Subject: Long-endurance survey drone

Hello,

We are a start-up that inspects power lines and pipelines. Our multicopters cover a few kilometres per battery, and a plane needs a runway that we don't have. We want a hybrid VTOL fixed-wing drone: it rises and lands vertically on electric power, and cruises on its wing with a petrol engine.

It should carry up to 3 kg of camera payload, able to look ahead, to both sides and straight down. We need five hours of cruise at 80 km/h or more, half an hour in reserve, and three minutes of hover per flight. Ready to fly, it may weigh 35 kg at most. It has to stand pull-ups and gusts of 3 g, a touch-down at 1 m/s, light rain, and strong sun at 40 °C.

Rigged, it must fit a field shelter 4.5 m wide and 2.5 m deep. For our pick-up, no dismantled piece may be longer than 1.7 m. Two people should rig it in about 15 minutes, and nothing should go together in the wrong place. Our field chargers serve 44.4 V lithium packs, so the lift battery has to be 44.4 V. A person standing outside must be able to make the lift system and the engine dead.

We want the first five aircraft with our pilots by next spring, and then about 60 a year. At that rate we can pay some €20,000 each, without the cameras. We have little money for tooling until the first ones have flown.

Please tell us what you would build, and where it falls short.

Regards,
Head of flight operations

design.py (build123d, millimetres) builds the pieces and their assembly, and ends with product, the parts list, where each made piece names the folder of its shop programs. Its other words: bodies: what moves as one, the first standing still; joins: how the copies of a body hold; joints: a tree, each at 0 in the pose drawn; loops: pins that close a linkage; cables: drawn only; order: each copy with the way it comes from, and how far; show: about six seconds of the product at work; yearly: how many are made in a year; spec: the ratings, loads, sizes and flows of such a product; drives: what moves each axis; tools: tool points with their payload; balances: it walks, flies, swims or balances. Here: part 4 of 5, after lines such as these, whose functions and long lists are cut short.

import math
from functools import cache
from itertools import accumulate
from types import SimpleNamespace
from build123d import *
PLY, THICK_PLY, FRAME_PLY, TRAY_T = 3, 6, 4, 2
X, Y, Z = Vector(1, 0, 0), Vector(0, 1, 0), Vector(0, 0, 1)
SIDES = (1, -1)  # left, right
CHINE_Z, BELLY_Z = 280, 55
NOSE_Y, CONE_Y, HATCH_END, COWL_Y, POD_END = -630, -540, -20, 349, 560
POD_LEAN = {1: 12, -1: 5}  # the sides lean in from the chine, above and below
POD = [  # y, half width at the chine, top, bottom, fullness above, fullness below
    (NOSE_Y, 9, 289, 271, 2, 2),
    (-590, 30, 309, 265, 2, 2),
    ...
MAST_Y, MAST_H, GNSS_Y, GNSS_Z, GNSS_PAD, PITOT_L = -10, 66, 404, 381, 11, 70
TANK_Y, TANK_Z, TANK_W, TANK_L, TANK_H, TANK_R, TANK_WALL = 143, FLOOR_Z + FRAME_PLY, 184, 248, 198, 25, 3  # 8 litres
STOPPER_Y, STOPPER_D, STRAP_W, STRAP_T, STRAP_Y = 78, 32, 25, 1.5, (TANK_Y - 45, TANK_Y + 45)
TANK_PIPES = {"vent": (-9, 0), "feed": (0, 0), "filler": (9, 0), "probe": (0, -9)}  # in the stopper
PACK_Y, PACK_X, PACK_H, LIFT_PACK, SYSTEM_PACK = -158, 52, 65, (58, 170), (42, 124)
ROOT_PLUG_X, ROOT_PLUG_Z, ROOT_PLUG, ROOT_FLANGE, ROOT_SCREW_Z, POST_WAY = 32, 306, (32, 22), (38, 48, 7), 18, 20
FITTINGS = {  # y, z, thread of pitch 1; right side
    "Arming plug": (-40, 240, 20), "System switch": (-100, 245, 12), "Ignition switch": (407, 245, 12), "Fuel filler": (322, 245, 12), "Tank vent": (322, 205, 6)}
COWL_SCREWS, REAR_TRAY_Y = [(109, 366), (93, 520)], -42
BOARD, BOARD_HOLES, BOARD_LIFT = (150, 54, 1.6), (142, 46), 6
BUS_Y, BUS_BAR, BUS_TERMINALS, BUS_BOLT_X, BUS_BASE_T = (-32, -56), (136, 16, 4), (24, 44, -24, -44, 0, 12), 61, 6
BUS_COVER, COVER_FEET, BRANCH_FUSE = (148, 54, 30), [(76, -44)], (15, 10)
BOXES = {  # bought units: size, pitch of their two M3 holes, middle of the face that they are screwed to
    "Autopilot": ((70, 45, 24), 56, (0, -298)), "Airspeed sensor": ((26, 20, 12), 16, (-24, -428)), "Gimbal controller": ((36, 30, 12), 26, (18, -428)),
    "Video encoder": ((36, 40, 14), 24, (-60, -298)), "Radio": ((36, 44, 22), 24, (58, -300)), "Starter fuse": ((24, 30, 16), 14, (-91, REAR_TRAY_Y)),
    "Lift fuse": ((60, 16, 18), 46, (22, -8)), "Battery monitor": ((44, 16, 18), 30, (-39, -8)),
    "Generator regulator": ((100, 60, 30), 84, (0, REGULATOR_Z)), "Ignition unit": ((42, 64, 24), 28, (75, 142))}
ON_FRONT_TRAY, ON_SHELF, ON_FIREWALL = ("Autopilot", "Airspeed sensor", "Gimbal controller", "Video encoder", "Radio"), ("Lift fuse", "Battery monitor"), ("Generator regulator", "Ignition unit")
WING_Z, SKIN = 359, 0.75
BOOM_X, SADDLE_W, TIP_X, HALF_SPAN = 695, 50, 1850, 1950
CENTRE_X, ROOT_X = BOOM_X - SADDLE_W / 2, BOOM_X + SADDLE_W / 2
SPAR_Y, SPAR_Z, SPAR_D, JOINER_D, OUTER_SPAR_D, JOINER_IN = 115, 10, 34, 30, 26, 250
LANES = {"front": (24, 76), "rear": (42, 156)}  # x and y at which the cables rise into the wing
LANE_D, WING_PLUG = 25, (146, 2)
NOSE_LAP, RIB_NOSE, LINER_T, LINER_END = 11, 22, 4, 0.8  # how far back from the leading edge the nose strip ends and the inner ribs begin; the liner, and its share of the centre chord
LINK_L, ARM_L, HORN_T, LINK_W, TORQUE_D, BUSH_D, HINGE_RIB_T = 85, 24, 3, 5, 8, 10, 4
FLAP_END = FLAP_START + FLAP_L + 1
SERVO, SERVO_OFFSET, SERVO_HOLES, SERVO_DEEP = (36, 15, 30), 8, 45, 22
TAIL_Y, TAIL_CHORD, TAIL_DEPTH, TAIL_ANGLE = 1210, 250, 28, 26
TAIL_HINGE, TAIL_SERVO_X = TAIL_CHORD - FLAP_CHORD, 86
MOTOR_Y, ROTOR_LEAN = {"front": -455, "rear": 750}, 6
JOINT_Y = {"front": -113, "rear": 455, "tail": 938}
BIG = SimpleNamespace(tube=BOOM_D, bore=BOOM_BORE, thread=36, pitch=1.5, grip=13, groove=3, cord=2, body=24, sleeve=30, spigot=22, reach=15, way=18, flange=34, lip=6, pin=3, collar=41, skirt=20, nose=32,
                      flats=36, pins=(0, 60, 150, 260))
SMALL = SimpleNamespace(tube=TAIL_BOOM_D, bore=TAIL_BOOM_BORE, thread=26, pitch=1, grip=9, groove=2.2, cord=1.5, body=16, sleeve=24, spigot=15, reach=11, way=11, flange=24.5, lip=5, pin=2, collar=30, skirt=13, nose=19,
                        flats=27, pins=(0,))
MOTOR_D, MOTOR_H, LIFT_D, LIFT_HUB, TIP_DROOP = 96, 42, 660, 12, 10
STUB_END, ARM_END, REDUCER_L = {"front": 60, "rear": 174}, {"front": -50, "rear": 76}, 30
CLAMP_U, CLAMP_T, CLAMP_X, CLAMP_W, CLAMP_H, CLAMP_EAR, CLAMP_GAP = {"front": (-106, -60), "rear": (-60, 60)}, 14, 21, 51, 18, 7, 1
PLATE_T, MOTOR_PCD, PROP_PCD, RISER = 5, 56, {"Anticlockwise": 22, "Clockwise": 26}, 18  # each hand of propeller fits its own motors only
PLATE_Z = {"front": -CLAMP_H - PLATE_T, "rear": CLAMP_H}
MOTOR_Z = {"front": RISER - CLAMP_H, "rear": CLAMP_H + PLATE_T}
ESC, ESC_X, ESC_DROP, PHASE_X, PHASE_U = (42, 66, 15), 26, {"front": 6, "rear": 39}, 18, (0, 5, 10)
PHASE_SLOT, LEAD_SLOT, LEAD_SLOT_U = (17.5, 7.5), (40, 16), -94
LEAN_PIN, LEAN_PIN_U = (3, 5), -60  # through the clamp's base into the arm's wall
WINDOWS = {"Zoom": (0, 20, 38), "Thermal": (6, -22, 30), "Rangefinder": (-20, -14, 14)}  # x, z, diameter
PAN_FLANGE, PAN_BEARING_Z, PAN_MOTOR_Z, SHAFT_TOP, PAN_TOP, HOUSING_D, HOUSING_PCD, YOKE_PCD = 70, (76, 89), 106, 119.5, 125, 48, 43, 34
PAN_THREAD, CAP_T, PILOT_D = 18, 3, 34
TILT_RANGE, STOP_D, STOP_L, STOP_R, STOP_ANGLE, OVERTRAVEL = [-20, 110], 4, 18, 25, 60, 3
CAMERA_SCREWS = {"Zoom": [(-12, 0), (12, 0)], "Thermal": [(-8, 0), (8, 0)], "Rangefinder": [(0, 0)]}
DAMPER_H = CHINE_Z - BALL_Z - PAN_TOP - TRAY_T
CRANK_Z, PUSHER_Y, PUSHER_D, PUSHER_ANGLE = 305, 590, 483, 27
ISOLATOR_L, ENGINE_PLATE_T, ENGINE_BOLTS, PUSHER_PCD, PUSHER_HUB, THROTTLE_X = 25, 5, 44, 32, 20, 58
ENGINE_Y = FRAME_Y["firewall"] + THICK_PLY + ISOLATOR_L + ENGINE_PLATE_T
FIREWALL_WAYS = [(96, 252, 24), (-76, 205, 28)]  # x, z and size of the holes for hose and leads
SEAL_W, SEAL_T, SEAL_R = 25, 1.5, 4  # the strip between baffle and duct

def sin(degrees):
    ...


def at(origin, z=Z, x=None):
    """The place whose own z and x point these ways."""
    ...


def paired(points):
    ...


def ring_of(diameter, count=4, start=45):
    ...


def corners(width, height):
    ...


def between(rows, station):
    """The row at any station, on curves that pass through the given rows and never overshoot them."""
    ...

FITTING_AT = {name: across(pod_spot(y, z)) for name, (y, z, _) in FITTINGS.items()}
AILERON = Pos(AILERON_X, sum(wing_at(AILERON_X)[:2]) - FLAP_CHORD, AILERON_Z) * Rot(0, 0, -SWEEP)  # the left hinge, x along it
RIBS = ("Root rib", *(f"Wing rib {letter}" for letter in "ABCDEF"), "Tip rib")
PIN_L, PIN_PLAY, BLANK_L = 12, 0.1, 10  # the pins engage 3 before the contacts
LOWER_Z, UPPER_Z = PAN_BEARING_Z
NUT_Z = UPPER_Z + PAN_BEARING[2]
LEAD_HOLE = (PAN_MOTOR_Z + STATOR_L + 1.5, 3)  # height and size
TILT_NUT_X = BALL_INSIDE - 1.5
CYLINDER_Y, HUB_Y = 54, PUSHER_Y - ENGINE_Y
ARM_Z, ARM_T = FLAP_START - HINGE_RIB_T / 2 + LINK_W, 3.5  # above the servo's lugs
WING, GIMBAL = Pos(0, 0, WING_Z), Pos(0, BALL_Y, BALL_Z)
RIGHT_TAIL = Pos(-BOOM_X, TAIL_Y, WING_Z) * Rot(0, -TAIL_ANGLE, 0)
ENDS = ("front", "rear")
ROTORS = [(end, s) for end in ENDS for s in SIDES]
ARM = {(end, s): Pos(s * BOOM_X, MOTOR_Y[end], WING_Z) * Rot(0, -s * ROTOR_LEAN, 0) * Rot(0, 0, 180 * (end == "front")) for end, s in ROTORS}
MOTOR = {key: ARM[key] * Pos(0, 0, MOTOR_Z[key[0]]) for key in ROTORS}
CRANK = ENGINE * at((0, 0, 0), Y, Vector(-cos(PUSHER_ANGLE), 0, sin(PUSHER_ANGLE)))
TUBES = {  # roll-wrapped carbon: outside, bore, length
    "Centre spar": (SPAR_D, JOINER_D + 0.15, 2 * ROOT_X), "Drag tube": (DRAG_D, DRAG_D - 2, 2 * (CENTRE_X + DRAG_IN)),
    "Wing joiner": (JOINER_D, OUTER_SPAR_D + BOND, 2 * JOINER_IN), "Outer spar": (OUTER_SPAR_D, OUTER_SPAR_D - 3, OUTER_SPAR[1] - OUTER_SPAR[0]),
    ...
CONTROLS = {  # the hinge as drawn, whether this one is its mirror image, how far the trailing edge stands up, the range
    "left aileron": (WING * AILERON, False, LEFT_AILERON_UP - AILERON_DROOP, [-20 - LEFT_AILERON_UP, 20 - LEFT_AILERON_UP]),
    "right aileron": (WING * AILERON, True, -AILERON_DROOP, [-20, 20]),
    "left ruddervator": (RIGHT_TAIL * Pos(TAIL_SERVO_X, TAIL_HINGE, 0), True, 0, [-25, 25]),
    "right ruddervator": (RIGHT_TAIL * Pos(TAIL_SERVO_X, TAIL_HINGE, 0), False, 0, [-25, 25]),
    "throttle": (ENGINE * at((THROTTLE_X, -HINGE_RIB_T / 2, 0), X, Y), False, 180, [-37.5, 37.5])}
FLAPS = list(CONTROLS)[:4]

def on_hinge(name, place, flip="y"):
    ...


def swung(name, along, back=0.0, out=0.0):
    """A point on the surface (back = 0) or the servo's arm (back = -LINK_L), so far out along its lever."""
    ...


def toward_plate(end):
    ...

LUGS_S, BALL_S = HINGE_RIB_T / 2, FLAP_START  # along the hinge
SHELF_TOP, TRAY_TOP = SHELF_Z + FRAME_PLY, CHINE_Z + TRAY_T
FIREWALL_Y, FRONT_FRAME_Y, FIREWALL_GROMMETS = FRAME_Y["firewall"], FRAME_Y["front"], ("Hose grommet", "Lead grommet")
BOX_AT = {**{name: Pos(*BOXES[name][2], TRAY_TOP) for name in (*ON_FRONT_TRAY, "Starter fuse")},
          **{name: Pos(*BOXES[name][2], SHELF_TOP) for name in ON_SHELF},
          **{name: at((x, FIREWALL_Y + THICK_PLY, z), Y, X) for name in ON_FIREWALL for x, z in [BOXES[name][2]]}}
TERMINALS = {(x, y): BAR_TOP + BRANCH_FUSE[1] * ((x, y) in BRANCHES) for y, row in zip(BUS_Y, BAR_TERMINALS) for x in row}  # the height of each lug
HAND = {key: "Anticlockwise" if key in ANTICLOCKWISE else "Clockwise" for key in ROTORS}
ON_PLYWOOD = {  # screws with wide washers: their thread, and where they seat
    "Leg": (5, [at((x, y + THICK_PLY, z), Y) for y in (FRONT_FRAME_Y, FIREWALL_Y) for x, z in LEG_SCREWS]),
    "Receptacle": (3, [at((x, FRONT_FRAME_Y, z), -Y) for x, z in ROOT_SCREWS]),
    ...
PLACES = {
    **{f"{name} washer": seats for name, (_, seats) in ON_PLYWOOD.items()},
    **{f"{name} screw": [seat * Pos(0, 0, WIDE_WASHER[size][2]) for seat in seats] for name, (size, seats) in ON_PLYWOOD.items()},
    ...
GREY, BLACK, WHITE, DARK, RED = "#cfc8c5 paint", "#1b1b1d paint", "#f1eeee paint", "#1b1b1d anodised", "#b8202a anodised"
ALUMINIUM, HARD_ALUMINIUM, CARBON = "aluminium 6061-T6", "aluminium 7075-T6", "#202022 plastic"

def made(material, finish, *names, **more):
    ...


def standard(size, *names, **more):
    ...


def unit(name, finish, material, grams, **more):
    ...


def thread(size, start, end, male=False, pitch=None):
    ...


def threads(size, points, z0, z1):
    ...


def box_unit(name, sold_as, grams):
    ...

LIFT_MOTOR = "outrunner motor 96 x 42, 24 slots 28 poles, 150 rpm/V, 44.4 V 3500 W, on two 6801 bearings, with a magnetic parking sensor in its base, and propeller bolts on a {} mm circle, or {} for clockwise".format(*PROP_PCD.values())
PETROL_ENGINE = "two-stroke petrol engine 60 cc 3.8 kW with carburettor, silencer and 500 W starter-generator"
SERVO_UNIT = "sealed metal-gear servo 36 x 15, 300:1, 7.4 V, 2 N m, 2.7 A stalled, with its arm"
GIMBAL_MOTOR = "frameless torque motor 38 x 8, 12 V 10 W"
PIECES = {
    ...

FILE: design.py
    **made(HARD_ALUMINIUM, "aluminium", "Pan shaft", threads=[thread(PAN_THREAD, (0, 0, NUT_Z + 0.5), (0, 0, PAN_MOTOR_Z), True, 1)]),
    **made(HARD_ALUMINIUM, "aluminium", "Pan nut", threads=[thread(PAN_THREAD, (0, 0, 0), (0, 0, 6), False, 1)]),
    **made(HARD_ALUMINIUM, "aluminium", "Tilt shaft", threads=[thread(12, (0, 0, TILT_NUT_X - 7), (0, 0, TILT_NUT_X + 1), True, 1)]),
    **made("HDPE", "#e9e6dc plastic", "Fuel tank"),
    **made("acetal (POM)", "black plastic", "Bus base"),
    **made("copper", "copper", "Bus bar"),
    **made("FR4", "green plastic", "Power board"),
    **made("PA12", GREY, "Cooling scoop"),
    # Machine screws and the gimbal's nuts go in with threadlocker; those undone in the field have a nylon patch; neither is drawn
    **standard("ISO4762 M2x6", "Slip ring screw"), **standard("ISO4762 M2.5x6", "Camera screw"), **standard("ISO4762 M2.5x8", "Housing screw"),
    **standard("ISO4762 M3x6", "Servo screw"), **standard("ISO4762 M3x8", "Link screw", "Yoke screw", "Cowl screw"), **standard("ISO4762 M3x10", "Fuse screw"),
    **standard("ISO4762 M3x16", "Antenna screw"), **standard("ISO4762 M3x20", "Rotor screw"), **standard("ISO4762 M3x35", "Trim screw"),
    **standard("ISO4762 M4x6", "Terminal screw"), **standard("ISO4762 M4x12", "Rear motor screw", "Front controller screw", "Plate screw"), **standard("ISO4762 M4x16", "Lug screw", "Clamp screw"),
    **standard("ISO4762 M4x30", "Front motor screw"), **standard("ISO4762 M4x45", "Rear controller screw"),
    **standard("ISO4762 M5x12", "Isolator screw"), **standard("ISO4762 M5x16", "Engine screw", "Firewall screw"), **standard("ISO4762 M5x20", "Leg screw"),
    **standard("ISO4762 M5x35", "Pusher screw"), **standard("ISO4762 M6x50", "Wing bolt"),
    **standard("ISO7380 M3x6", "Hatch screw", "Board screw", "Tray screw", "Damper screw"), **standard("ISO7380 M3x8", "Avionics screw"),
    **standard("ISO7380 M3x12", "Unit screw", "Receptacle screw"), **standard("ISO7380 M4x8", "Apex screw"), **standard("ISO7380 M4x10", "Foot screw"), **standard("ISO7380 M6x45", "Leg bolt"),
    **standard("TAPPING 2.9x9.5", "Tail servo screw", "Nacelle screw", "Ball screw", "Camera plate screw"), **standard("TAPPING 2.2x6.5", "Cover screw", "Bay screw"),
    **standard("TAPPING 2.9x13", "Bus cover screw"), **standard("ISO4035 M12x1", "Tilt nut", "System switch nut", "Ignition switch nut", "Fuel filler nut"),
    "Bus screw": unit("insulating polyamide cap screw M4 x 16", "white plastic", "PA6-GF30", 0.4, threads=[thread(4, (0, 0, 0), (0, 0, -16), True)]),
    **standard(f"ISO2338 {BIG.pin}x{BLANK_L}", "Blanking pin"), **standard("ISO2338 {}x{}".format(*LEAN_PIN), "Lean pin"),
    **standard("ISO4035 M20x1", "Arming plug nut"), **standard("ISO4035 M6", "Tank vent nut"), **standard("INSERT M3x4", "Hatch insert"), **standard("INSERT M4x6", "Apex insert"),
    **standard("STANDOFF M3x8", "Board post"), **standard("ROD M3x65", "Pushrod"), **standard(f"ISO2338 {STOP_D}x{STOP_L}", "Stop pin"),
    **standard("ORING 33x2", "Boom ring"), **standard("ORING 24x1.5", "Tail ring"),
    **{f"{word} pin": unit(f"half-length grooved pin ISO 8745 {j.pin} x {PIN_L}", "stainless steel", "stainless steel 304", j.pin ** 2 / 20) for word, j in (("Boom", BIG), ("Tail", SMALL))},
    **{f"{name} washer": unit(f"wide washer ISO 7093 M{size}", "zinc steel", "steel DC01", round(size ** 3 / 85, 1)) for name, (size, _) in ON_PLYWOOD.items()},
    **standard("BEARING 6804", "Pan bearing inner ring", "Pan bearing outer ring"), **standard("BEARING 6801", "Tilt bearing inner ring", "Tilt bearing outer ring"),
    **{name: unit(f"carbon fibre tube {d:g} x {round(bore):g}, {length:g} long" + {"Front arm": ", ordered with its hole", "Rear arm": ", ordered with its hole and slot"}.get(name, ""), CARBON, "carbon fibre", round(1.55e-3 * math.pi / 4 * (d * d - bore * bore) * length))
       for name, (d, bore, length) in TUBES.items()},
    **{name: unit(f"glass-faced core foam sheet {LINER_T} thick, 177 g/m2, cut to size", "#e6dfc8 plastic", "foam", grams) for names, grams in (
        (("Centre upper liner", "Centre lower liner"), 25), (("Left upper liner", "Left lower liner", "Right upper liner", "Right lower liner"), 32), (("Tail liner",), 18)) for name in names},
    "Lift stator": unit(LIFT_MOTOR, BLACK, ALUMINIUM, 270, threads=threads(4, ring_of(MOTOR_PCD), 0, 8)),
    "Lift winding": unit(LIFT_MOTOR, "copper", "copper", 130),
    "Lift bearing": unit(LIFT_MOTOR, "steel", "bearing steel 100Cr6", 6),
    **{f"{way} lift bell": unit(LIFT_MOTOR, BLACK, ALUMINIUM, 210, threads=threads(3, ring_of(circle), MOTOR_H, MOTOR_H - 6.5)) for way, circle in PROP_PCD.items()},
    **{f"{way} propeller": unit(f"carbon propeller 26 x 8.5 inch, {way.lower()}, drilled on a {PROP_PCD[way]} mm circle", CARBON, "carbon fibre", 75) for way in ("Clockwise", "Anticlockwise")},
    "Lift controller": unit("potted motor controller 44.4 V 80 A with propeller parking", BLACK, ALUMINIUM, 110),
    "Engine": unit(PETROL_ENGINE, "#55565a paint", "aluminium A356", 2050, threads=[thread(5, (x, 0, z), (x, 12, z)) for x, z in corners(ENGINE_BOLTS, ENGINE_BOLTS)]),
    "Crankshaft": unit(PETROL_ENGINE, "blackened steel", "alloy steel 42CrMo4", 720, threads=threads(5, ring_of(PUSHER_PCD), HUB_Y, HUB_Y - 14)),
    "Throttle lever": unit(PETROL_ENGINE, "brass", "brass C360", 8, threads=threads(3, [(ARM_L, 0)], ARM_Z, ARM_Z + ARM_T)),
    "Pusher propeller": unit("carbon pusher propeller 19 x 12 inch", CARBON, "carbon fibre", 110),
    "Isolator": unit("silicone mount 20 x 25, 70 Shore A, M5 both ends", "black rubber", "silicone", 20, threads=[thread(5, z * Z, (z + way * 10) * Z) for z, way in ((0, 1), (ISOLATOR_L, -1))]),
    "Gimbal damper": unit("silicone mount 15 x 15, M3 both ends", "black rubber", "silicone", 5, threads=[thread(3, z * Z, (z + way * 6) * Z) for z, way in ((0, 1), (DAMPER_H, -1))]),
    "Servo": unit(SERVO_UNIT, BLACK, ALUMINIUM, 42),
    "Servo arm": unit(SERVO_UNIT, "aluminium", ALUMINIUM, 4, threads=threads(3, [(ARM_L, 0)], ARM_Z, ARM_Z + ARM_T)),
    "Link ball": unit("M3 ball link", "brass", "brass C360", 0.6),
    "Link eye": unit("M3 ball link", "black plastic", "PA6-GF30", 0.8, threads=[thread(3, 17 * X, 8 * X)]),
    "Hinge bush": unit("flanged polymer plain bearing 8 x 10 x 4", "#d8cf9e plastic", "acetal (POM)", 0.3),
    "Dowel bush": unit("plain brass bush 10 x 12 x 20", "brass", "brass C360", 5.7),
    "Plug sleeve": unit("rubber sleeve 11 x 14 x 12, in which the receptacle floats 0.5", "black rubber", "rubber EPDM", 0.9),
    "Phase grommet": unit("oval push-in grommet {} x {}".format(*PHASE_SLOT), "black rubber", "silicone", 0.3),
    "Frame grommet": unit(f"grommet for a {POST_WAY} hole in a {THICK_PLY} panel, sealed round its leads", "black rubber", "rubber NBR", 2),
    "Housing grommet": unit(f"push-in grommet for a {LEAD_HOLE[1]} hole", "black rubber", "silicone", 0.1),
    "Wing grommet": unit(f"grommet for a {LANE_D} hole", "black rubber", "rubber EPDM", 1),
    **{name: unit(f"grommet for a {size} hole in a {THICK_PLY} panel", "black rubber", "rubber NBR", size / 12) for name, (_, _, size) in zip(FIREWALL_GROMMETS, FIREWALL_WAYS)},
    "Slot trim": unit("rubber edge trim for a 1.5 wall, 100 long", "black rubber", "rubber EPDM", 0.5),
    "Heat shield": unit("self-adhesive aluminised glass mat, 1 thick", "aluminium", "fabric", 14),
    "Baffle seal": unit(f"glass-reinforced silicone baffle seal strip {SEAL_W} x {SEAL_T}, for 260 C, cut to length, with neutral-curing (alkoxy) high-temperature adhesive", "black rubber", "silicone", 7),
    "Deck nut": unit("T-nut M3", "zinc steel", "steel DC01", 0.7, threads=[thread(3, 3.8 * Z, -0.8 * Z)]),
    "Foot": unit("domed rubber foot 24 with an M4 thread", "black rubber", "rubber EPDM", 6, threads=[thread(4, (0, 0, 0), (0, 0, -7))]),
    "Tank stopper": unit("expanding fuel tank stopper 32 with three brass pipes, felt filter and level probe", "black rubber", "rubber NBR", 60),
    "Tank strap": unit("webbing cinch strap 25 x 900", "black fabric", "fabric", 26),
    "Pack strap": unit("hook-and-loop strap 25 x 600", "black fabric", "fabric", 14),
    "System strap": unit("hook-and-loop strap 25 x 330", "black fabric", "fabric", 8),
    "Lift pack": unit("lithium polymer pack 6S 22.2 V 10 Ah with balancing protection board, thermistor and isolated CAN lead", "#2c4f86 plastic", "PVC", 1350),
    "System pack": unit("lithium polymer pack 7S 25.9 V 3.25 Ah with balancing protection board, thermistor and CAN lead", "#3a3d42 plastic", "PVC", 560),
    "Cable lug": unit("tinned copper lug M4, right-angled", "tin", "copper", 3),
    "Branch fuse": unit("stud fuse 58 V 60 A, slow", "white plastic", "PBT-GF30", 10,
                        threads=[thread(4, (0, 0, 0), -BUS_BAR[2] * Z, True), thread(4, BRANCH_FUSE[1] * Z, (BRANCH_FUSE[1] - 7) * Z)]),
    "Root receptacle": unit("latching panel receptacle, four contacts 60 V 80 A and ten signal pins, keyed left or right", "#d9a21b plastic", "PBT-GF30", 30,
                            threads=threads(3, [(0, s * ROOT_SCREW_Z) for s in SIDES], 0, ROOT_FLANGE[2])),
    "Root plug": unit("latching plug, four contacts 60 V 80 A and ten signal pins, keyed left or right", "#d9a21b plastic", "PBT-GF30", 26),
    **box_unit("Autopilot", "autopilot 12 V 6 W with three inertial units, compasses, barometers and satellite receiver", 130),
    **box_unit("Airspeed sensor", "differential airspeed sensor 5 V", 14),
    **box_unit("Gimbal controller", "two-axis gimbal motor driver 28 V 2 A, with 12 V and 5 V regulators for the payload", 32),
    **box_unit("Video encoder", "two-channel video encoder and recorder 12 V 5 W, Ethernet out", 35),
    **box_unit("Radio", "data and video radio 12 V 10 W, serial and Ethernet in", 85),
    **box_unit("Lift fuse", "slow fuse 58 V 150 A in its holder", 55),
    **box_unit("Battery monitor", "shunt and voltage monitor 60 V 300 A with CAN output", 30),
    **box_unit("Starter fuse", "fuse 58 V 20 A in its holder", 14),
    **box_unit("Generator regulator", "starter-generator regulator 28 V 500 W with heat sink, CAN control and limited chargers for 12S and 7S packs", 350),
    **box_unit("Ignition unit", "capacitor-discharge ignition 12 V 6 W with cut-off on loss of signal", 130),
    **{name: unit(*sold_as, threads=[thread(FITTINGS[name][2], (0, 0, 0), (0, 0, -14), True, 1)]) for name, *sold_as in (
        ("Arming plug", "anti-spark arming plug and panel socket 60 V 150 A, 300 A for 10 s, with two more contacts for 20 A", "red plastic", "PA6-GF30", 40),  # plug and socket as one piece
        ("System switch", "sealed locking panel switch 12 mm, 28 V 10 A", "black plastic", "PA6-GF30", 10),
        ("Ignition switch", "sealed panel switch 12 mm, 28 V 3 A", "black plastic", "PA6-GF30", 9),
        ("Fuel filler", "fuel filler valve for 3 mm hose", "aluminium", ALUMINIUM, 12),
        ("Tank vent", "fuel vent nipple for 3 mm hose", "brass", "brass C360", 4))},
    "Pitot tube": unit("pitot-static tube 6 x 84", "stainless steel", "stainless steel 304", 9),
    "Mast antenna": unit("stub antenna 1.4 GHz", "#4a4a4c plastic", "ABS", 14),
    "Satellite antenna": unit("multi-band satellite antenna 64", "black plastic", "ASA", 60, threads=threads(3, paired([(16, 0)]), 0, 7)),
    **{f"Power {half}": unit(f"keyed round {half} 18 mm, 60 V 80 A with signal pins", "#d9a21b plastic", "PBT-GF30", 9) for half in ("plug", "receptacle")},
    **{f"Signal {half}": unit(f"keyed round {half} 11 mm, three poles 5 A", "black plastic", "PBT-GF30", 2) for half in ("plug", "receptacle")},
    "Gimbal stator": unit(GIMBAL_MOTOR, "copper", "electrical steel M270-35A", 38),
    "Gimbal rotor": unit(GIMBAL_MOTOR, "steel", "steel C45", 10),
    **{f"Encoder {part}": unit("absolute ring encoder 38 x 16, 20 bit, 5 V", "green plastic", "FR4", 3) for part in ("reader", "ring")},
    "Slip ring": unit("capsule slip ring 12.4, 18 ways 2 A with two video pairs", "black plastic", "PBT-GF30", 9),
    "Slip ring rotor": unit("capsule slip ring 12.4, 18 ways 2 A with two video pairs", "brass", "PBT-GF30", 3),
    **{f"{name} core": unit(sold_as, BLACK, ALUMINIUM, grams, threads=threads(2.5, CAMERA_SCREWS[name], 0, 6)) for name, sold_as, grams in (
        ("Zoom", "zoom camera block 12 V 4 W with rate gyro", 130), ("Thermal", "thermal camera core 640 x 512, 5 V 1.5 W", 65), ("Rangefinder", "laser rangefinder module 5 V 1 W", 15))},
    **{f"{name} window": unit(f"coated optical window {d} x 2", "#0c0d12 paint", "glass", round(d * d / 250, 1)) for name, (_, _, d) in WINDOWS.items() if name != "Thermal"},
    "Thermal window": unit(f"coated germanium window {WINDOWS['Thermal'][2]} x 2, for 8 to 14 micrometres", "#0c0d12 paint", "germanium", 7.5),
}


def all_of(*names):
    return [f"{name}-{k + 1}" for name in names for k in range(len(PLACES[name]))]


def share(k, sets, *names):
    """The k-th of so many equal sets of these pieces' copies."""
    return [copy for name in names for size in [len(PLACES[name]) // sets] for copy in all_of(name)[k * size:(k + 1) * size]]


def joined(how, these, those):
    return [[a, b, how] for a in these for b in those]


def paired_up(how, these, those):
    return [[a, b, how] for a, b in zip(these, those)]


def way_of(place, direction=Z):
    return (place * Pos(direction)).position - place.position


def put(copies, way=None, travel=0):
    step = {"put": [copies] if isinstance(copies, str) else list(copies)}
    return step if way is None else {**step, "from": list(Vector(way).normalized()), "travel": travel}


def one_by_one(copies, way, travel):
    return [put(copy, way, travel) for copy in copies]


def axially(copies, travel, sign=1):
    """Each copy comes in along its own axis; those that come the same way share a step."""
    ways = {}
    for copy in copies:
        name, _, number = copy.rpartition("-")
        way = way_of(PLACES[name][int(number) - 1]) * sign
        ways.setdefault(tuple(round(v, 4) for v in way), []).append(copy)
    return [put(group, way, travel) for way, group in ways.items()]


def with_washers(screws, travel):
    return axially([screw.replace("screw", "washer") for screw in screws], travel) + axially(screws, travel)


def lowered(copies, last_move):
    """These go down into the open pod, and then into their places."""
    return {"put": copies, "path": [list(last_move), [0, 0, 300]]}


def aside(name, steps, way=None, travel=0):
    """A group that is built aside, and then put in."""
    return [{"group": name, "steps": steps}, put("@" + name, way, travel)]


def hinge(name, on, moves, place, limits=None):
    return {"name": name, "type": "hinge", "on": on, "moves": moves, "at": list(place.position), "axis": list(way_of(place)), **({"range": limits} if limits else {})}


def side_name(s):
    return "left" if s > 0 else "right"


ROTOR_NAMES = [f"{end} {side_name(s)} rotor" for end, s in ROTORS]
PROPELLERS, BELLS = ([f"{HAND[key]} {part}-{ENDS.index(key[0]) + 1}" for key in ROTORS] for part in ("propeller", "lift bell"))
BODIES = {
    "frame": ["Hull-1"],
    **{name: [PROPELLERS[k], BELLS[k], *share(k, 4, "Rotor washer", "Rotor screw")] for k, name in enumerate(ROTOR_NAMES)},
    "pusher": all_of("Crankshaft", "Pusher propeller", "Pusher washer", "Pusher screw"),
    "pan": [*all_of("Pan shaft", "Pan nut", "Pan bearing inner ring", "Slip ring rotor", "Yoke", "Yoke screw", "Yoke cover", "Cover screw", "Tilt bearing outer ring", "Stop pin"),
            "Gimbal rotor-1", "Encoder ring-1", "Gimbal stator-2", "Encoder reader-2"],
    "tilt": [*all_of("Ball body", "Ball face", "Ball screw", "Tilt shaft", "Tilt sleeve", "Tilt nut", "Tilt bearing inner ring", "Camera plate", "Camera plate screw", "Camera screw",
                     *(f"{name} {part}" for name in WINDOWS for part in ("core", "window"))), "Gimbal rotor-2", "Encoder ring-2"]}
JOINTS = [*(hinge(name, "frame", name, MOTOR[key] * Pos(0, 0, 17)) for name, key in zip(ROTOR_NAMES, ROTORS)),
          hinge("pusher", "frame", "pusher", CRANK * Pos(0, 0, 100)),
          hinge("pan", "frame", "pan", GIMBAL * Pos(0, 0, UPPER_Z)),
          hinge("tilt", "pan", "tilt", GIMBAL * at((0, 0, 0), X), TILT_RANGE)]
DRIVES = [*({"joint": name, "by": [f"Lift stator-{k + 1}", BELLS[k]], "rated": 3, "peak": 5, "speed": 36000} for k, name in enumerate(ROTOR_NAMES)),
          {"joint": "pusher", "by": ["Engine-1", "Crankshaft-1"], "rated": 3.5, "peak": 5, "speed": 45000},
          *({"joint": name, "by": share(k, 2, "Gimbal stator", "Gimbal rotor"), "rated": 0.1, "peak": 0.3, "speed": 120} for k, name in enumerate(("pan", "tilt")))]
LOOPS = []
for k, (name, (*_, limits)) in enumerate(CONTROLS.items()):
    balls, screws = share(k, 5, "Link ball"), share(k, 5, "Link screw")
    pins = [on_hinge(name, at(swung(name, BALL_S + LINK_W / 2, back, ARM_L), X)) for back in (-LINK_L, 0)]
    BODIES[f"{name} arm"] = [f"Servo arm-{k + 1}", balls[0], screws[0]]
    BODIES[f"{name} rod"] = share(k, 5, "Link eye", "Pushrod")
    BODIES[name] = [*(share(k, 4, "Torque tube", "Flap shell", "Flap nose strip", "Flap rib", "Horn") if name in FLAPS else ["Throttle lever-1"]), balls[1], screws[1]]
    JOINTS += [hinge(f"{name} servo", "frame", f"{name} arm", PLACES["Servo"][k] * Pos(0, 0, 4), limits),
               hinge(f"{name} link", f"{name} arm", f"{name} rod", pins[0]),
               hinge(name, "frame", name, on_hinge(name, at((0 if name in FLAPS else 35, 0, 0), X)))]
    LOOPS.append({"between": [f"{name} rod", name], "at": list(pins[1].position), "axis": list(way_of(pins[1]))})
    DRIVES.append({"joint": f"{name} servo", "by": share(k, 5, "Servo", "Servo arm"), "rated": 1, "peak": 2, "speed": 400})


# ---- What holds what, and the order of assembly, one unit at a time
JOINS = []


def link_steps(k, name, way):
    """The pushrod is screwed into its two ball links, and these to arm and horn."""
    balls, eyes = share(k, 5, "Link ball"), share(k, 5, "Link eye")
    ends = [put([ball, eye], way_of(PLACES["Pushrod"][k]) * s, 30) for ball, eye, s in zip(balls, eyes, (-1, 1))]
    return [*aside(f"{name} link", [put(f"Pushrod-{k + 1}"), *ends], way, 60), *axially(share(k, 5, "Link screw"), 14)]


def lined(skin, insides, way, travel, slant=Vector()):
    """A skin takes its liners and nose strips on the bench, lying in its mould, and then goes on."""
    JOINS.extend(joined("glue", insides, [skin]))
    return aside(f"lined {skin}", [put(skin), *one_by_one(insides, -way, 40)], way + slant, travel)


def flap_steps(k, name):
    tube_, horn, ribs, shells = f"Torque tube-{k + 1}", f"Horn-{k + 1}", share(k, 4, "Flap rib"), share(k, 4, "Flap shell")
    along, strips = way_of(PLACES["Torque tube"][k]), share(k, 4, "Flap nose strip")
    JOINS.extend([*joined("glue", [horn, *ribs], [tube_]), *joined("glue", shells, ribs), [*shells, "glue"], *joined("glue", strips, shells[1:]), [horn, ribs[0], "glue"]])
    return [put(tube_), put(horn, -along, 20), *one_by_one(ribs, along, FLAP_END + 10),
            *lined(shells[0], strips, way_of(PLACES["Flap shell"][2 * k]), 30, 2 * way_of(PLACES["Flap nose strip"][2 * k])), *axially(shells[1:], 30)]


def pod_steps():
    frames = all_of("Nose frame", "Battery frame", "Front frame", "Rear frame", "Firewall")
    JOINS.extend([*joined("glue", ["Hull-1", "Deck-1"], frames), *joined("glue", ["Hull-1"], all_of("Deck", "Nose cone", "Cooling duct", "Heat shield")),
                  *joined("glue", ["Cooling scoop-1"], ["Hull-1", "Cooling duct-1"]),
                  *joined("press", all_of(*FIREWALL_GROMMETS), ["Firewall-1"]), ["Frame grommet-1", "Front frame-1", "press"],
                  *joined("glue", ["Battery shelf-1"], frames[1:3]), *joined("glue", ["Tank floor-1"], frames[2:4]),
                  *joined("press", all_of("Deck nut"), ["Deck-1"]),
                  *joined("press", ["Hatch insert-1", "Hatch insert-3"], ["Nose cone-1"]), ["Pitot collar-1", "Nose cone-1", "glue"], ["Pitot tube-1", "Pitot collar-1", "glue"],
                  ["Tank stopper-1", "Fuel tank-1", "press"], *joined("tie", all_of("Tank strap"), ["Fuel tank-1", "Tank floor-1"])])
    leg_block = lambda k: [put(f"Leg block-{k + 1}", -Y, 25), *with_washers(share(k, 2, "Leg screw"), 25)]
    leg = lambda k: [put(f"Leg-{k + 1}"), *axially(all_of("Foot")[k::2], 15, -1), *axially(all_of("Foot screw")[k::2], 15)]
    skeleton = [put("Battery shelf-1"), put("Bus base-1", Z, 20), put(all_of("Bus bar"), Z, 20), *with_washers(all_of("Bus screw"), 30),
                put(all_of(*ON_SHELF), Z, 30), *with_washers(all_of("Fuse screw"), 20), put(all_of("Branch fuse"), Z, 20), put(all_of("Cable lug"), Z, 30), *axially(all_of("Terminal screw"), 30),
                put("Bus cover-1", Z, 40), *with_washers(all_of("Bus cover screw"), 20), put("Battery frame-1", -Y, 20), put("Front frame-1", Y, 20), *leg_block(0),
                put([*all_of("Root receptacle"), "Frame grommet-1"], Y, 20), *with_washers(all_of("Receptacle screw"), 20), put("Tank floor-1", Y, 20), put("Rear frame-1", Y, 20)]
    return [put("Hull-1"), *aside("frames", skeleton, Z, 300), put("Nose frame-1", Z, 80),
            *aside("firewall", [put("Firewall-1"), put(all_of(*FIREWALL_GROMMETS), Y, 15), *leg_block(1)], Z, 240), lowered(["Cooling duct-1"], 30 * X), put("Cooling scoop-1", -X, 80),
            *aside("deck", [put("Deck-1"), put(all_of("Deck nut"), -Z, 15)], Z, 110),
            *aside("nose", [put("Nose cone-1"), *axially(["Hatch insert-1", "Hatch insert-3", "Pitot collar-1"], 30), put("Pitot tube-1", -Y, 50)], Z, 60),
            put(all_of("Leg spacer"), -Z, 35), *aside("front leg", leg(0), -Z, 20), *aside("rear leg", leg(1), -Z, 20), *axially(all_of("Leg bolt"), 50),
            lowered(["Heat shield-1"], 45 * X), *axially(all_of(*FITTINGS), 40),
            *(lowered([f"{name} nut-1"], -30 * way_of(place)) for name, place in FITTING_AT.items()),
            lowered(["Ignition unit-1"], 5 * Y - 25 * X), put("Generator regulator-1", Z, 240), *with_washers(all_of("Unit screw"), 20)]


def engine_steps():
    JOINS.append(["Baffle seal-1", "Baffle-1", "glue"])
    steps = [put("Engine plate-1"), put(all_of("Isolator"), -Y, 20), put("Baffle-1", Y, 20), put("Baffle seal-1", Y, 80), *axially(all_of("Isolator screw"), 80),
             put(share(4, 5, "Servo", "Servo arm"), Y, 40), *axially(share(2, 3, "Servo screw"), 20),
             put(all_of("Engine", "Crankshaft", "Throttle lever"), Y, 90), *axially(all_of("Engine screw"), 30), *link_steps(4, "throttle", X)]
    return [*aside("engine", steps, Z, 210), *(lowered(all_of(f"Firewall {part}"), -45 * Y) for part in ("washer", "screw"))]


def tank_steps():
    return [*aside("tank", [put("Fuel tank-1"), put("Tank stopper-1", Z, 210)], Z, 290), {"put": all_of("Tank strap"), "in_place": "tied"},
            put(all_of("Wing lug"), Z, 50), *with_washers(all_of("Lug screw"), 22)]


def tray_steps():
    JOINS.extend(joined("press", all_of("Board post"), ["Rear tray-1"]))
    front = [put("Front tray-1"), put(all_of(*ON_FRONT_TRAY), Z, 20), *axially(all_of("Avionics screw")[:-2], 15),
             put(all_of("Gimbal damper"), -Z, 20), put("Gimbal plate-1", -Z, 20), *axially(all_of("Damper screw"), 15)]
    rear = [put("Rear tray-1"), put(all_of("Board post"), -Z, 15), put("Starter fuse-1", Z, 20), *axially(all_of("Avionics screw")[-2:], 15), put("Power board-1", Z, 30), *axially(all_of("Board screw"), 20)]
    return [*aside("front tray", front, Z, 120), *aside("rear tray", rear, Z, 90), *axially(all_of("Tray screw"), 20),
            *one_by_one(all_of("Trim plate"), Z, 60), *axially(all_of("Trim screw"), 45)]


def gimbal_steps():
    JOINS.extend([["Pan bearing inner ring-1", "Pan shaft-1", "press"], ["Housing grommet-1", "Pan housing-1", "press"],
                  *joined("glue", [*all_of("Pan bearing outer ring"), "Gimbal stator-1", "Encoder reader-1", "Pan cap-1"], ["Pan housing-1"]), *joined("glue", ["Gimbal rotor-1", "Encoder ring-1", "Slip ring rotor-1"], ["Pan shaft-1"]),
                  *joined("glue", [*all_of("Tilt bearing outer ring"), "Gimbal stator-2", "Encoder reader-2", "Stop pin-1"], ["Yoke-1"]),
                  *paired_up("press", all_of("Tilt bearing inner ring"), all_of("Tilt shaft")), *paired_up("glue", ["Gimbal rotor-2", "Encoder ring-2"], all_of("Tilt shaft")),
                  *joined("glue", all_of(*(f"{name} window" for name in WINDOWS)), ["Ball face-1"]), *joined("glue", all_of("Tilt sleeve"), ["Ball body-1"])])
    bearing = lambda name, k: share(k, 2, f"{name} bearing inner ring", f"{name} bearing outer ring")
    cameras = [put("Camera plate-1"), put(all_of(*(f"{name} core" for name in WINDOWS)), -Y, 20), *axially(all_of("Camera screw"), 15)]
    from_inside = lambda name: [{"put": [f"{name}-{k + 1}"], "path": [[-10 * s, 0, 0], [0, -70, 0]]} for k, s in enumerate(SIDES)]
    face = [put("Ball face-1"), put(all_of(*(f"{name} window" for name in WINDOWS)), -Y, 10)]
    steps = [put("Pan shaft-1"), put(bearing("Pan", 0), Z, 50), put("Pan housing-1", Z, 50), put(bearing("Pan", 1), Z, 40), put("Pan nut-1", Z, 35),
             put(share(0, 2, "Gimbal stator", "Gimbal rotor"), Z, 25), put(share(0, 2, "Encoder reader", "Encoder ring"), Z, 15),
             put("Housing grommet-1", -Y, 10), put("Pan cap-1", Z, 15), put(all_of("Slip ring", "Slip ring rotor"), Z, 30), *axially(all_of("Slip ring screw"), 25),
             put("Yoke-1", -Z, 20), *axially(all_of("Yoke screw"), 130),
             *({"put": bearing("Tilt", k), "path": [[-12 * s, 0, 0], [0, 0, -70]]} for k, s in enumerate(SIDES)),
             *aside("ball", [put("Ball body-1"), *from_inside("Tilt sleeve")], -Z, 120), *axially(all_of("Tilt shaft"), 40), *from_inside("Tilt nut"),
             put(share(1, 2, "Gimbal stator", "Gimbal rotor"), X, 20), put(share(1, 2, "Encoder reader", "Encoder ring"), -X, 20), put("Stop pin-1", X, 25),
             *aside("cameras", cameras, -Y, 80), *axially(all_of("Camera plate screw"), 80),
             *aside("ball face", face, (0, -1, -0.65), 60), *axially(all_of("Ball screw"), 85), *axially(all_of("Yoke cover"), 15), *axially(all_of("Cover screw"), 15)]
    return [*aside("gimbal", steps, -Z, 220), *axially(all_of("Housing screw"), 60)]

def centre_wing_steps():
    skins, tubes = all_of("Centre lower skin", "Centre upper skin"), all_of("Centre spar", "Drag tube")
    JOINS.extend([*joined("glue", all_of("Centre rib"), skins + tubes), *joined("glue", all_of("Wing block", "Left saddle", "Right saddle"), tubes), [*skins, "glue"],
                  *joined("glue", ["Wing fairing-1"], skins), *joined("press", ["Hatch insert-2", "Hatch insert-4"], ["Wing fairing-1"]), ["Mast antenna-1", "Wing fairing-1", "glue"],
                  *joined("press", all_of("Wing grommet"), skins[:1]), *paired_up("glue", all_of("Boom socket"), all_of("Front stub", "Rear stub")), *paired_up("glue", all_of("Power receptacle"), all_of("Boom socket"))])
    steps = [put("Centre spar-1")]
    for k, s in enumerate(SIDES):
        steps += one_by_one(share(k, 2, "Wing block", "Centre rib"), s * X, ROOT_X)
    JOINS.extend(joined("glue", all_of("Centre nose strip"), skins[1:]))
    steps += [put("Drag tube-1", X, 2 * ROOT_X), *lined(skins[0], all_of("Centre lower liner", "Centre nose strip"), -Z, 60),
              *lined(skins[1], all_of("Centre upper liner"), Z, 60), put("Wing fairing-1", X, ROOT_X + 150),
              *axially(["Hatch insert-2", "Hatch insert-4", "Mast antenna-1", *all_of("Wing grommet")], 20)]
    for k, s in enumerate(SIDES):
        saddle, stubs = f"{side_name(s).title()} saddle-1", share(k, 2, "Front stub", "Rear stub")
        bushes, sleeve, receptacle = share(k, 2, "Dowel bush"), f"Plug sleeve-{k + 1}", f"Signal receptacle-{k + 3}"
        JOINS.extend([*joined("glue", stubs + bushes, [saddle]), [sleeve, saddle, "press"], [receptacle, sleeve, "press"]])
        steps += [put(saddle, s * X, 70), *axially(stubs, 190, -1), put([*bushes, sleeve], s * X, 25), put(receptacle, s * X, 25)]
    for k in range(4):
        JOINS.extend(joined("glue", share(k, 4, "Blanking pin"), [f"Boom socket-{k + 1}"]))
    JOINS.extend(paired_up("press", all_of("Root plug"), all_of("Root receptacle")))
    steps += [*axially(all_of("Boom socket"), 45), *axially(all_of("Blanking pin"), 15), *axially(all_of("Boom ring"), 25), *axially(all_of("Power receptacle"), 45)]
    # the wing's two plugs go in on their slack while it is held above the pod
    return [put(all_of("Wing spacer"), Z, 30), put(all_of("Root plug"), Y, 20), *aside("centre wing", steps, Z, 120), *axially(all_of("Wing bolt"), 100)]


def arm_steps(k):
    (end, s), name = ROTORS[k], ROTOR_NAMES[k]
    title, side = end.title(), k % 2
    up, out, sideways = (way_of(ARM[end, s], way) for way in (Z, Y, X))
    arm, plate, half, lid = share(side, 2, f"{title} arm", f"{title} motor plate", f"{title} nacelle half", f"{title} nacelle lid")
    plug, collar, pins, *keys = share(k, 4, "Boom plug", "Boom collar", "Power plug", "Boom pin")
    # plugs and sockets are bonded in a jig that holds their first pin hole upright, and the arm by its lean pin's hole
    JOINS.extend([[plug, arm, "glue"], *joined("press", keys, [plug]), [pins, plug, "glue"], [half, arm, "glue"], [f"Phase grommet-{k + 1}", plate, "press"],
                  *joined("clamp", share(k, 4, "Clamp base", "Clamp cap"), [arm]), [f"Lean pin-{k + 1}", share(k, 4, "Clamp base")[CLAMP_U[end].index(LEAN_PIN_U)], "press"]])
    steps = [put(arm), put(collar, -out, 45), put(plug, -out, 75), put([*keys, pins], -out, 45)]
    if end == "rear":
        reducer, stub, socket, ring, trim = share(side, 2, "Tail reducer", "Tail stub", "Tail socket", "Tail ring", "Slot trim")
        JOINS.extend([[trim, arm, "press"], [reducer, arm, "glue"], [stub, reducer, "glue"], [socket, stub, "glue"], [f"Signal receptacle-{side + 1}", socket, "glue"]])
        steps += [put(trim, -up, 15), *one_by_one((reducer, stub, socket, ring, f"Signal receptacle-{side + 1}"), out, 45)]
    motor = [put(plate), put(f"Phase grommet-{k + 1}", up, 15), *([put(share(side, 2, "Motor riser"), up, 20)] if end == "front" else []),
             put([*share(k, 4, "Lift stator", "Lift winding", "Lift bearing"), BELLS[k]], up, 30), *axially(share(side, 2, f"{title} motor screw"), 40)]
    steps += [put(share(k, 4, "Clamp base"), up * toward_plate(end), 30), put(f"Lean pin-{k + 1}", up * toward_plate(end), 15),
              put(share(k, 4, "Clamp cap"), -up * toward_plate(end), 30), *axially(share(k, 4, "Clamp screw"), 25),
              {"group": f"{name} mount", "steps": motor},
              put(f"@{name} mount", up, 40) if end == "rear" else {"put": [f"@{name} mount"], "path": [list(out * 160)]},
              *axially(share(k, 4, "Plate screw"), 20), put(share(side, 2, f"{title} controller spacer"), -up, 60), put(f"Lift controller-{k + 1}", -up, 30),
              *axially(share(side, 2, f"{title} controller screw"), 70), put(half, -sideways, 70), put(lid, sideways, 70), *axially(share(k, 4, "Nacelle screw"), 60)]
    return aside(f"{end} {side_name(s)} arm", steps, out, 40)


def outer_wing_steps(k):
    s, name = SIDES[k], FLAPS[k]
    lower, upper, frame, cover, tip = (f"{side_name(s).title()} {part}-1" for part in ("lower skin", "upper skin", "servo frame", "servo cover", "wing tip"))
    lower_liner, upper_liner, strip = (f"{side_name(s).title()} {part}-1" for part in ("lower liner", "upper liner", "nose strip"))
    joiner, spar, tip_spar, rear_spar, servo_rib, hinge_rib = share(k, 2, "Wing joiner", "Outer spar", "Tip spar", "Rear spar", "Servo rib", "Hinge rib")
    ribs, dowels, bushes, along = share(k, 2, *RIBS), share(k, 2, "Wing dowel"), share(k, 4, "Hinge bush"), way_of(PLACES["Torque tube"][k])
    JOINS.extend([*joined("glue", [*ribs[:3], spar], [joiner]), *joined("glue", [*ribs[3:5], tip_spar], [spar]), *joined("glue", ribs[5:], [tip_spar]),
                  *joined("glue", [*ribs, tip_spar, rear_spar, servo_rib, hinge_rib], [lower, upper]), [lower, upper, "glue"], [strip, upper, "glue"], [frame, lower, "glue"], [tip, ribs[-1], "glue"],
                  *joined("glue", dowels, ribs[:2]), [f"Signal plug-{k + 3}", ribs[0], "glue"], *joined("glue", [servo_rib, hinge_rib], [rear_spar]), *paired_up("press", bushes, [servo_rib, hinge_rib])])
    aileron = [put(servo_rib), put(bushes[0], along, 15), put(share(k, 5, "Servo", "Servo arm"), along, 40), *axially(share(k, 3, "Servo screw"), 20), put(rear_spar, along, 20),
               *aside(name, flap_steps(k, name), along, 20), *aside(f"{name} hinge", [put(hinge_rib), put(bushes[1], -along, 15)], along, 20)]
    steps = [put(joiner), put(spar, s * X, 110), *one_by_one(ribs[:5], s * X, 640), put(tip_spar, s * X, 100), put(ribs[5:7], Z, 50), put(ribs[7], s * X, 15),
             put([*dowels, f"Signal plug-{k + 3}"], -s * X, 340), *lined(lower, [lower_liner, strip], -Z, 60), put(frame, Z, 50),
             *aside(f"{name} unit", aileron, Z, 80), *lined(upper, [upper_liner], Z, 60), put(tip, s * X, 20),
             put(cover, -Z, 40), *axially(share(k, 4, "Bay screw"), 15), *link_steps(k, name, -Z)]
    return [*aside(f"{side_name(s)} wing", steps, s * X, JOINER_IN + 20), *axially(share(k, 2, "Lock screw"), 35)]


def tail_half_steps(k):
    s, n = SIDES[k], k + 2
    root, cover, apex = (f"{side_name(s).title()} {part}-1" for part in ("tail root", "tail cover", "apex block"))
    spar, rear_spar, boom, plug, collar, pin = share(k, 2, "Tail spar", "Tail rear spar", "Tail boom", "Tail plug", "Tail collar", "Tail pin")
    ribs, skins, inserts, bushes = share(k, 2, "Tail rib"), share(k, 2, "Tail skin"), share(k, 2, "Apex insert"), share(n, 4, "Hinge bush")
    liners, strip = share(k, 2, "Tail liner"), f"Tail nose strip-{k + 1}"
    along, below, pins = way_of(PLACES["Tail spar"][k]), way_of(PLACES["Tail skin"][2 * k]), f"Signal plug-{k + 1}"
    JOINS.extend([*joined("glue", [root, apex, *ribs], [spar]), *joined("glue", skins, [*ribs, rear_spar]), [*skins, "glue"], [strip, skins[1], "glue"], *joined("glue", ribs, [rear_spar]), [ribs[0], root, "glue"], [ribs[-1], apex, "glue"],
                  *paired_up("press", bushes, [root, apex]), *joined("press", inserts, [apex]), [boom, root, "glue"], [plug, boom, "glue"], [pin, plug, "press"], [pins, plug, "glue"]])
    return [put(root), put(bushes[0], along, 50), {"put": share(n, 5, "Servo", "Servo arm"), "path": [list(along * (SERVO_DEEP + 1)), list(below * 50)]},
            *axially(share(k, 2, "Tail servo screw"), 55), put(spar, along, 110),
            *one_by_one(ribs, along, 680), put(rear_spar, Y, 30), *lined(skins[0], [liners[0], strip], below, 40), *lined(skins[1], liners[1:], -below, 40),
            *aside(FLAPS[n], flap_steps(n, FLAPS[n]), along, 30),
            *aside(f"{side_name(s)} apex", [put(apex), put(bushes[1], -along, 15), *axially(inserts, 20)], along, 40),
            put(cover, below, 30), *axially(share(n, 4, "Bay screw"), 15), *link_steps(n, FLAPS[n], below),
            put(boom, -Y, 140), put(collar, -Y, 35), put(plug, -Y, 55), put([pin, pins], -Y, 35)]


def tail_steps():
    left, right = (way_of(place) for place in PLACES["Tail spar"])
    halves = [*aside("left tail", tail_half_steps(0)), put("Apex joiner-1", left, 100), *aside("right tail", tail_half_steps(1), -right, 100),
              put("Apex plate-1", -Z, 30), *axially(all_of("Apex screw"), 20)]
    return aside("tail", halves, Y, 40)


def closing_steps():
    JOINS.extend([*joined("tie", all_of("Pack strap"), all_of("Lift pack", "Battery shelf")), ["System strap-1", "System pack-1", "tie"], *joined("glue", all_of("Hatch rail"), ["Hatch-1"])])
    steps = [put("System pack-1", Z, 230), {"put": ["System strap-1"], "in_place": "tied"}, put(all_of("Lift pack"), Z, 230), {"put": all_of("Pack strap"), "in_place": "tied"},
             *aside("hatch", [put("Hatch-1"), put(all_of("Hatch rail"), -Z, 20)], Z, 200), *axially(all_of("Hatch screw"), 20),
             *aside("cowl", [put("Cowl-1"), put("Satellite antenna-1", Z, 20), *axially(all_of("Antenna screw"), 110, 1)], Z, 140), *axially(all_of("Cowl screw"), 130),
             put("Pusher propeller-1", Y, 40), put("Pusher washer-1", Y, 20), *axially(all_of("Pusher screw"), 45)]
    return steps + axially(PROPELLERS, 30) + axially(all_of("Rotor washer"), 20) + axially(all_of("Rotor screw"), 30)


ORDER = [*pod_steps(), *engine_steps(), *tank_steps(), *tray_steps(), *gimbal_steps(), *centre_wing_steps(),
         *(step for k in range(4) for step in arm_steps(k)), *outer_wing_steps(0), *outer_wing_steps(1), *tail_steps(), *closing_steps()]


# ---- Cables and hoses
def cable(d, finish, points, place=Pos(), side=1, body="frame", last=None):
    """A cable along these corners, each rounded to over three diameters; side -1 gives its mirror image."""
    points = [Vector(side * p.X, p.Y, p.Z) for p in ((place * Pos(Vector(p))).position for p in points)]
    ways = [(b - a).normalized() for a, b in zip(points, points[1:])]
    through = [(points[0], ways[0])]
    for corner, into, out in zip(points[1:], ways, ways[1:]):
        reach = max(3.2 * d * math.tan(math.radians(into.get_angle(out)) / 2), 1)
        through += [(corner - into * reach, into), (corner + out * reach, out)]
    through.append((points[-1], ways[-1]))
    bodies = [body] * (len(through) - 1) + [last or body]
    return {"d": d, "finish": finish, "through": [[b, [round(v, 2) for v in p], [round(v, 4) for v in way]] for b, (p, way) in zip(bodies, through)]}


PLUS, MINUS, SIGNAL, HOSE = "red silicone", "black silicone", "#d9822b plastic", "#d6c23c plastic"
LEAD, PHASE_LEAD, SIGNAL_D, PACK_LEAD = 4.6, 4.5, 2.5, 7  # 10 AWG, 12 AWG, screened three-core, 6 AWG
SENSOR_LEAD, SENSOR_AT = 2, (-12, -4)  # from the lift motor's parking sensor, through the plate's middle hole to the controller
HEADER_ROWS = (22, -21)  # y of the rear and front row of plugs on the board
REAR_PLUGS = {"right wing": -30, "throttle": 9, "left wing": 30, "ignition": 58}  # and their x
FRONT_PLUGS = {"generator": -44, "pack": -11, "payload": 13, "autopilot": 33, "radio": 55}
HEADER_Z, LUG_MOUTH, BUNDLE = TRAY_TOP + BOARD_LIFT + BOARD[2] + 8, 12, 4.4  # the last is the pitch of the leads in a grommet
LOOP_Y, LOOP_Z = {"front": 140, "rear": 200}, (288, 324)  # the wing's slack lies over the tank


def header(name, z, dx=0):
    """From one of the board's plugs, up to that height."""
    x, y = {**REAR_PLUGS, **FRONT_PLUGS}[name] + dx, REAR_TRAY_Y + HEADER_ROWS[name in FRONT_PLUGS]
    return [(x, y, HEADER_Z), (x, y, z)]


def from_lug(x, y, z):
    return [(x, y + 8, TERMINALS[x, y] + LUG_MOUTH), (x, y + 8, z)]


def from_socket(name, dx, z):
    """From the socket in a unit's top, up to that height."""
    x, y, floor = (BOX_AT[name] * Pos(dx, 0, BOXES[name][0][2] - 4)).position
    return [(x, y, floor), (x, y, z)]


def into_wing(end, shift):
    """From the root plug, round a loop of slack, up into the wing and out along it."""
    (x, y), (low, high) = LANES[end], LOOP_Z
    lane = [(x, FRONT_FRAME_Y + THICK_PLY + ROOT_FLANGE[2] + 20 - shift[1], ROOT_PLUG_Z), (x, LOOP_Y[end], low), (x, LOOP_Y[end], high), (x, y, high), (x, y, WING_Z + SPAR_Z), (560, y, WING_Z + SPAR_Z)]
    return [Vector(p) + Vector(shift) for p in lane]


def into_boom(end, shift):
    """The same, and on through the saddle and along the stub to its receptacle."""
    y, way = LANES[end][1], 1 if end == "rear" else -1
    lane = [(640, y, WING_Z + 6), (BOOM_X, y, WING_Z + 6), (BOOM_X, STUB_END[end] + 30 * way, WING_Z + 6), (BOOM_X, STUB_END[end] + 90 * way, WING_Z)]
    return into_wing(end, shift) + [Vector(p) + Vector(shift) for p in lane] + [(BOOM_X + shift[0], JOINT_Y[end] - way * (BIG.reach + 16), WING_Z + shift[2])]


def boom_cables(end, s):
    x, start = LANES[end][0], -abs(MOTOR_Y[end] - JOINT_Y[end]) - 1
    terminal, esc_top = BUS_TERMINALS[end == "rear"], PLATE_Z[end] - ESC_DROP[end]
    cables = []
    for finish, bar, (a, b, c) in ((PLUS, BUS_Y[0], (2.5, 2.5, 2.5)), (MINUS, BUS_Y[1], (-2.5, -2.5, 2.5))):
        rise = [*from_lug(terminal, bar, 244), (x + a, -11.2, 272), (x + a, -11.2, ROOT_PLUG_Z - 5), (x + a, FRONT_FRAME_Y, ROOT_PLUG_Z - 5)]
        cables += [cable(LEAD, finish, rise, side=s), cable(LEAD, finish, into_boom(end, (a, b, c)), side=s)]
    cables.append(cable(SIGNAL_D, SIGNAL, into_boom(end, (2.5, -2.5, -2.5)), side=s))
    for d, finish, a in ((LEAD, PLUS, -4.6), (LEAD, MINUS, 0.1), (SIGNAL_D, SIGNAL, 3.8)):
        way = [(a, -200, 0), (a, -120, -8), (a, -4, -8), (a, -4, esc_top)] if end == "front" else [(a, -124, 0), (a, -72, -28), (a, -ESC[1] / 2, -28)]
        cables.append(cable(d, finish, [(a, start, 0), *way], ARM[end, s]))
    x, u = SENSOR_AT
    past_arm = [(x, u, PLATE_Z[end] - 1), (-PHASE_X, u, 6), (-PHASE_X, u, esc_top)] if end == "rear" else [(x, u, esc_top)]
    cables.append(cable(SENSOR_LEAD, SIGNAL, [(x, u, MOTOR_Z[end]), *past_arm], ARM[end, s]))
    return cables + [cable(PHASE_LEAD, MINUS, [(PHASE_X, u, esc_top), (PHASE_X, u, MOTOR_Z[end])], ARM[end, s]) for u in PHASE_U]


def servo_cables(s):
    plug_y, plug_z = WING_PLUG[0], WING_Z + WING_PLUG[1]
    servo_end = (WING * AILERON * Pos(LUGS_S - SERVO_DEEP, SERVO_OFFSET - LINK_L, 0)).position
    arm_start, socket_end = JOINT_Y["rear"] - MOTOR_Y["rear"] - 1, JOINT_Y["tail"] - MOTOR_Y["rear"] - SMALL.reach - 12
    loom = cable(4.5, SIGNAL, [*header("left wing", ROOT_PLUG_Z + 7), (REAR_PLUGS["left wing"], FRONT_FRAME_Y, ROOT_PLUG_Z + 7)], side=s)
    return [loom, *(cable(SIGNAL_D, SIGNAL, points, place, side) for points, place, side in (
        (into_wing("rear", (-6.5, -6, -3)) + [(640, plug_y, plug_z + 1), (ROOT_X - 12, plug_y, plug_z)], Pos(), s),
        ([(ROOT_X + 11, plug_y, plug_z), (850, plug_y, plug_z), (920, servo_end.Y, servo_end.Z), servo_end], Pos(), s),
        (into_boom("rear", (-2.5, 2.5, -2.5)), Pos(), s),
        ([(0, arm_start, 5), (0, -20, 5), (0, 30, 0), (0, socket_end, 0)], ARM["rear", s], 1),
        ([(0, JOINT_Y["tail"] - TAIL_Y, 0), (0, 140, 0), (30, 140, 0), (46, 118, 0), (TAIL_SERVO_X + LUGS_S - SERVO_DEEP, 118, 0)], RIGHT_TAIL, -s)))]


def fitting_end(name, dy=0, dz=0):
    return (FITTING_AT[name] * Pos(0, 0, -20)).position + dy * Y + dz * (Z - sin(POD_LEAN[-1]) * X)


def going_aft(column, row):
    """One lead of the bundle that passes the front frame's grommet, runs over the tank and comes out of the firewall's."""
    (x, z), (way_x, way_z, _) = (BUNDLE * column, BUNDLE * row), FIREWALL_WAYS[1]
    return [(x, -34, 322 + z), (x, -6, ROOT_PLUG_Z + z), (x, 45, ROOT_PLUG_Z + z), (x, 85, 318 + z), (x, 300 + z, 318 + z), (way_x + x, 352 + z, way_z + z), (way_x + x, 404 + z, way_z + z)]


def to_regulator(column, row):
    lead = going_aft(column, row)
    x, y, _ = lead[-1]
    return [*lead, (x, y, 174 + 6 * column), (-BOXES["Generator regulator"][0][0] / 2, y, 174 + 6 * column)]


def from_autopilot(dx, z):
    return [*from_socket("Autopilot", dx, z), (dx, -260, z)]


def power_cables():
    pack_end, pack_top, fuse_z = PACK_Y + LIFT_PACK[1] / 2, SHELF_TOP + PACK_H, SHELF_TOP + 9
    (fuse_in, fuse_out), (shunt_in, shunt_out) = ([(x + s * length / 2, y, fuse_z) for s in SIDES] for (length, *_), _, (x, y) in map(BOXES.get, ON_SHELF))
    y = fuse_in[1]
    return [
        cable(PACK_LEAD, PLUS, [(76, pack_end, 256), (76, y, 256), (76, y, fuse_z), fuse_in]),
        cable(PACK_LEAD, PLUS, [fuse_out, shunt_in]),
        cable(PACK_LEAD, PLUS, [shunt_out, (-84, y, fuse_z), (-84, -36, 242), fitting_end("Arming plug", 4)]),
        cable(PACK_LEAD, PLUS, [fitting_end("Arming plug", -4), (-80, -62, 266), (-14, -62, 266), *from_lug(0, BUS_Y[0], 256)[::-1]]),
        cable(PACK_LEAD, MINUS, [(40, -88, pack_top), (40, -88, pack_top + 24), (-40, -88, pack_top + 24), (-40, -88, pack_top)]),
        cable(PACK_LEAD, MINUS, [*from_lug(0, BUS_Y[1], 254), (-24, pack_end, 254)]),
        cable(3.5, PLUS, [*from_socket("Battery monitor", -9, 226), (-78, y, 253), (-78, -41.5, 251.3), fitting_end("Arming plug", -1.5, 7)]),
        cable(3.5, PLUS, [fitting_end("Arming plug", 3, 7), (-90, -37, 250.2), (-88, y, 272), (-88, y, 312), *from_socket("Starter fuse", 3, 312)[::-1]]),
        cable(3.5, PLUS, [*from_socket("Starter fuse", -3, 326), *to_regulator(-1, 1)]),
        cable(3.5, MINUS, [*from_lug(BUS_TERMINALS[-1], BUS_Y[1], 244), (12, y - 1, 262), (-BUNDLE, y - 1, 280), (-BUNDLE, y - 1, ROOT_PLUG_Z - BUNDLE), *to_regulator(-1, -1)[2:]]),
        cable(4, PLUS, [*header("generator", 322), *to_regulator(-1, 0)]),
        cable(4, MINUS, [(19, 535, CRANK_Z), (64, 535, CRANK_Z), (84, 505, 245), (84, 440, 200), (84, 405, 182), (50, 405, 182)]),
        cable(2.5, PLUS, [(-4, -103, pack_top), (-4, -103, 278), (-90, -103, 278), (-90, -103, 245), fitting_end("System switch", -3)]),
        cable(2.5, PLUS, [fitting_end("System switch", 3), (-90, -97, 245), (-90, -97, 313), *header("pack", 313, -2)[::-1]]),
        cable(2.5, MINUS, [(4, -103, pack_top), (4, -103, 310), *header("pack", 310, 2)[::-1]])]


def engine_cables():
    nipple, stopper, (way_x, way_z, _) = TANK_Z + TANK_H + 12, TANK_Y + STOPPER_Y, FIREWALL_WAYS[0]
    pipe = lambda name, z: [(x, stopper + y, height) for x, y in [TANK_PIPES[name]] for height in (nipple, z)]
    (_, high, deep), _, (unit_x, unit_z) = BOXES["Ignition unit"]
    top, plug_y = unit_z + high / 2, ENGINE_Y + CYLINDER_Y
    return [
        cable(SIGNAL_D, SIGNAL, [*header("throttle", 308), (BUNDLE, 4, ROOT_PLUG_Z - BUNDLE), *going_aft(1, -1)[2:], (THROTTLE_X, 404, 200), (THROTTLE_X, 404, 210)]),
        cable(SIGNAL_D, PLUS, [*header("ignition", 326, -1.3), *going_aft(1, 1), (-76, 404, 245), fitting_end("Ignition switch", -3)]),
        cable(SIGNAL_D, PLUS, [fitting_end("Ignition switch", 3), (-62, 411, 245), (-58, 411, 193), (-40, 397, 193), (unit_x - 9, 397, 193), (unit_x - 9, 397, top)]),
        cable(SIGNAL_D, MINUS, [*header("ignition", 322, 1.3), *going_aft(1, 0), (unit_x - 3, 397, 201), (unit_x - 3, 397, top)]),
        cable(5, MINUS, [(unit_x, FIREWALL_Y + THICK_PLY + deep, 160), (unit_x, plug_y, 178), (8, plug_y, 178)]),
        cable(SIGNAL_D, MINUS, [(unit_x + 15, 400, top), (unit_x + 15, 400, 240), (unit_x + 15, 490, way_z), (56, 528, 300), (18, 528, 300)]),
        cable(5, HOSE, [*pipe("feed", 308), (0, 294, 308), (way_x, 350, way_z), (way_x, 452, way_z + 6), (THROTTLE_X, 452, 264), (THROTTLE_X, 452, CRANK_Z - 15)]),
        cable(5, HOSE, [*pipe("filler", 302), (9, 292, 302), (-55, 312, 245), fitting_end("Fuel filler")]),
        cable(5, HOSE, [*pipe("vent", 302), (-36, 292, 302), (-72, 300, 205), fitting_end("Tank vent")]),
        cable(2, SIGNAL, [*from_autopilot(-3, 318), *going_aft(0, -1)[:3], *pipe("probe", ROOT_PLUG_Z - BUNDLE)[::-1]]),
        cable(SIGNAL_D, SIGNAL, [*from_autopilot(0, 322), *to_regulator(0, 0)])]


def avionics_cables():
    pack_top = SHELF_TOP + PACK_H
    return [
        cable(5, MINUS, [*header("autopilot", 322), *from_autopilot(11, 322)[::-1]]),
        cable(3, MINUS, [*header("radio", 316), *from_socket("Radio", 0, 316)[::-1]]),
        cable(3, PLUS, [*header("payload", 314), (24, -260, 314), *from_socket("Gimbal controller", 7, 314)[::-1]]),
        cable(2, SIGNAL, [*from_socket("Battery monitor", -4, 232), (-72, -8, 258), (-72, -8, 318), *from_autopilot(-6, 318)[::-1]]),
        *(cable(2, SIGNAL, [(x, -212, pack_top), (x, -212, 312), *from_autopilot(dx, 312)[::-1]]) for x, dx in ((-PACK_X, -11.5), (-9, -9), (PACK_X, 6.5))),
        cable(2.5, MINUS, [*from_socket("Radio", 6, 328), (0, MAST_Y, 372), (0, MAST_Y, between(POD, MAST_Y)[2] - 8)]),
        cable(2.5, MINUS, [*from_autopilot(3, 326), *going_aft(0, 1)[:5], (0, 355, 363), (0, GNSS_Y, 363), (0, GNSS_Y, GNSS_Z)]),
        *(cable(3, HOSE, [(1.5 * s, NOSE_Y + 14, CHINE_Z), (1.5 * s, -580, CHINE_Z), (1.5 * s, -526, 317), (9 * s - 24, -434, 317), (9 * s - 24, -434, TRAY_TOP + 12)]) for s in SIDES),
        cable(2.5, SIGNAL, [*from_socket("Airspeed sensor", 0, 318), *from_socket("Autopilot", -15, 318)[::-1]]),
        cable(3, SIGNAL, [*from_socket("Gimbal controller", 3.5, 320), *from_socket("Autopilot", 15.5, 320)[::-1]]),
        cable(2, PLUS, [*from_socket("Gimbal controller", -8, 324), *from_socket("Video encoder", -6, 324)[::-1]]),
        cable(3, MINUS, [*from_socket("Video encoder", 6, 336), *from_socket("Radio", -6, 336)[::-1]])]
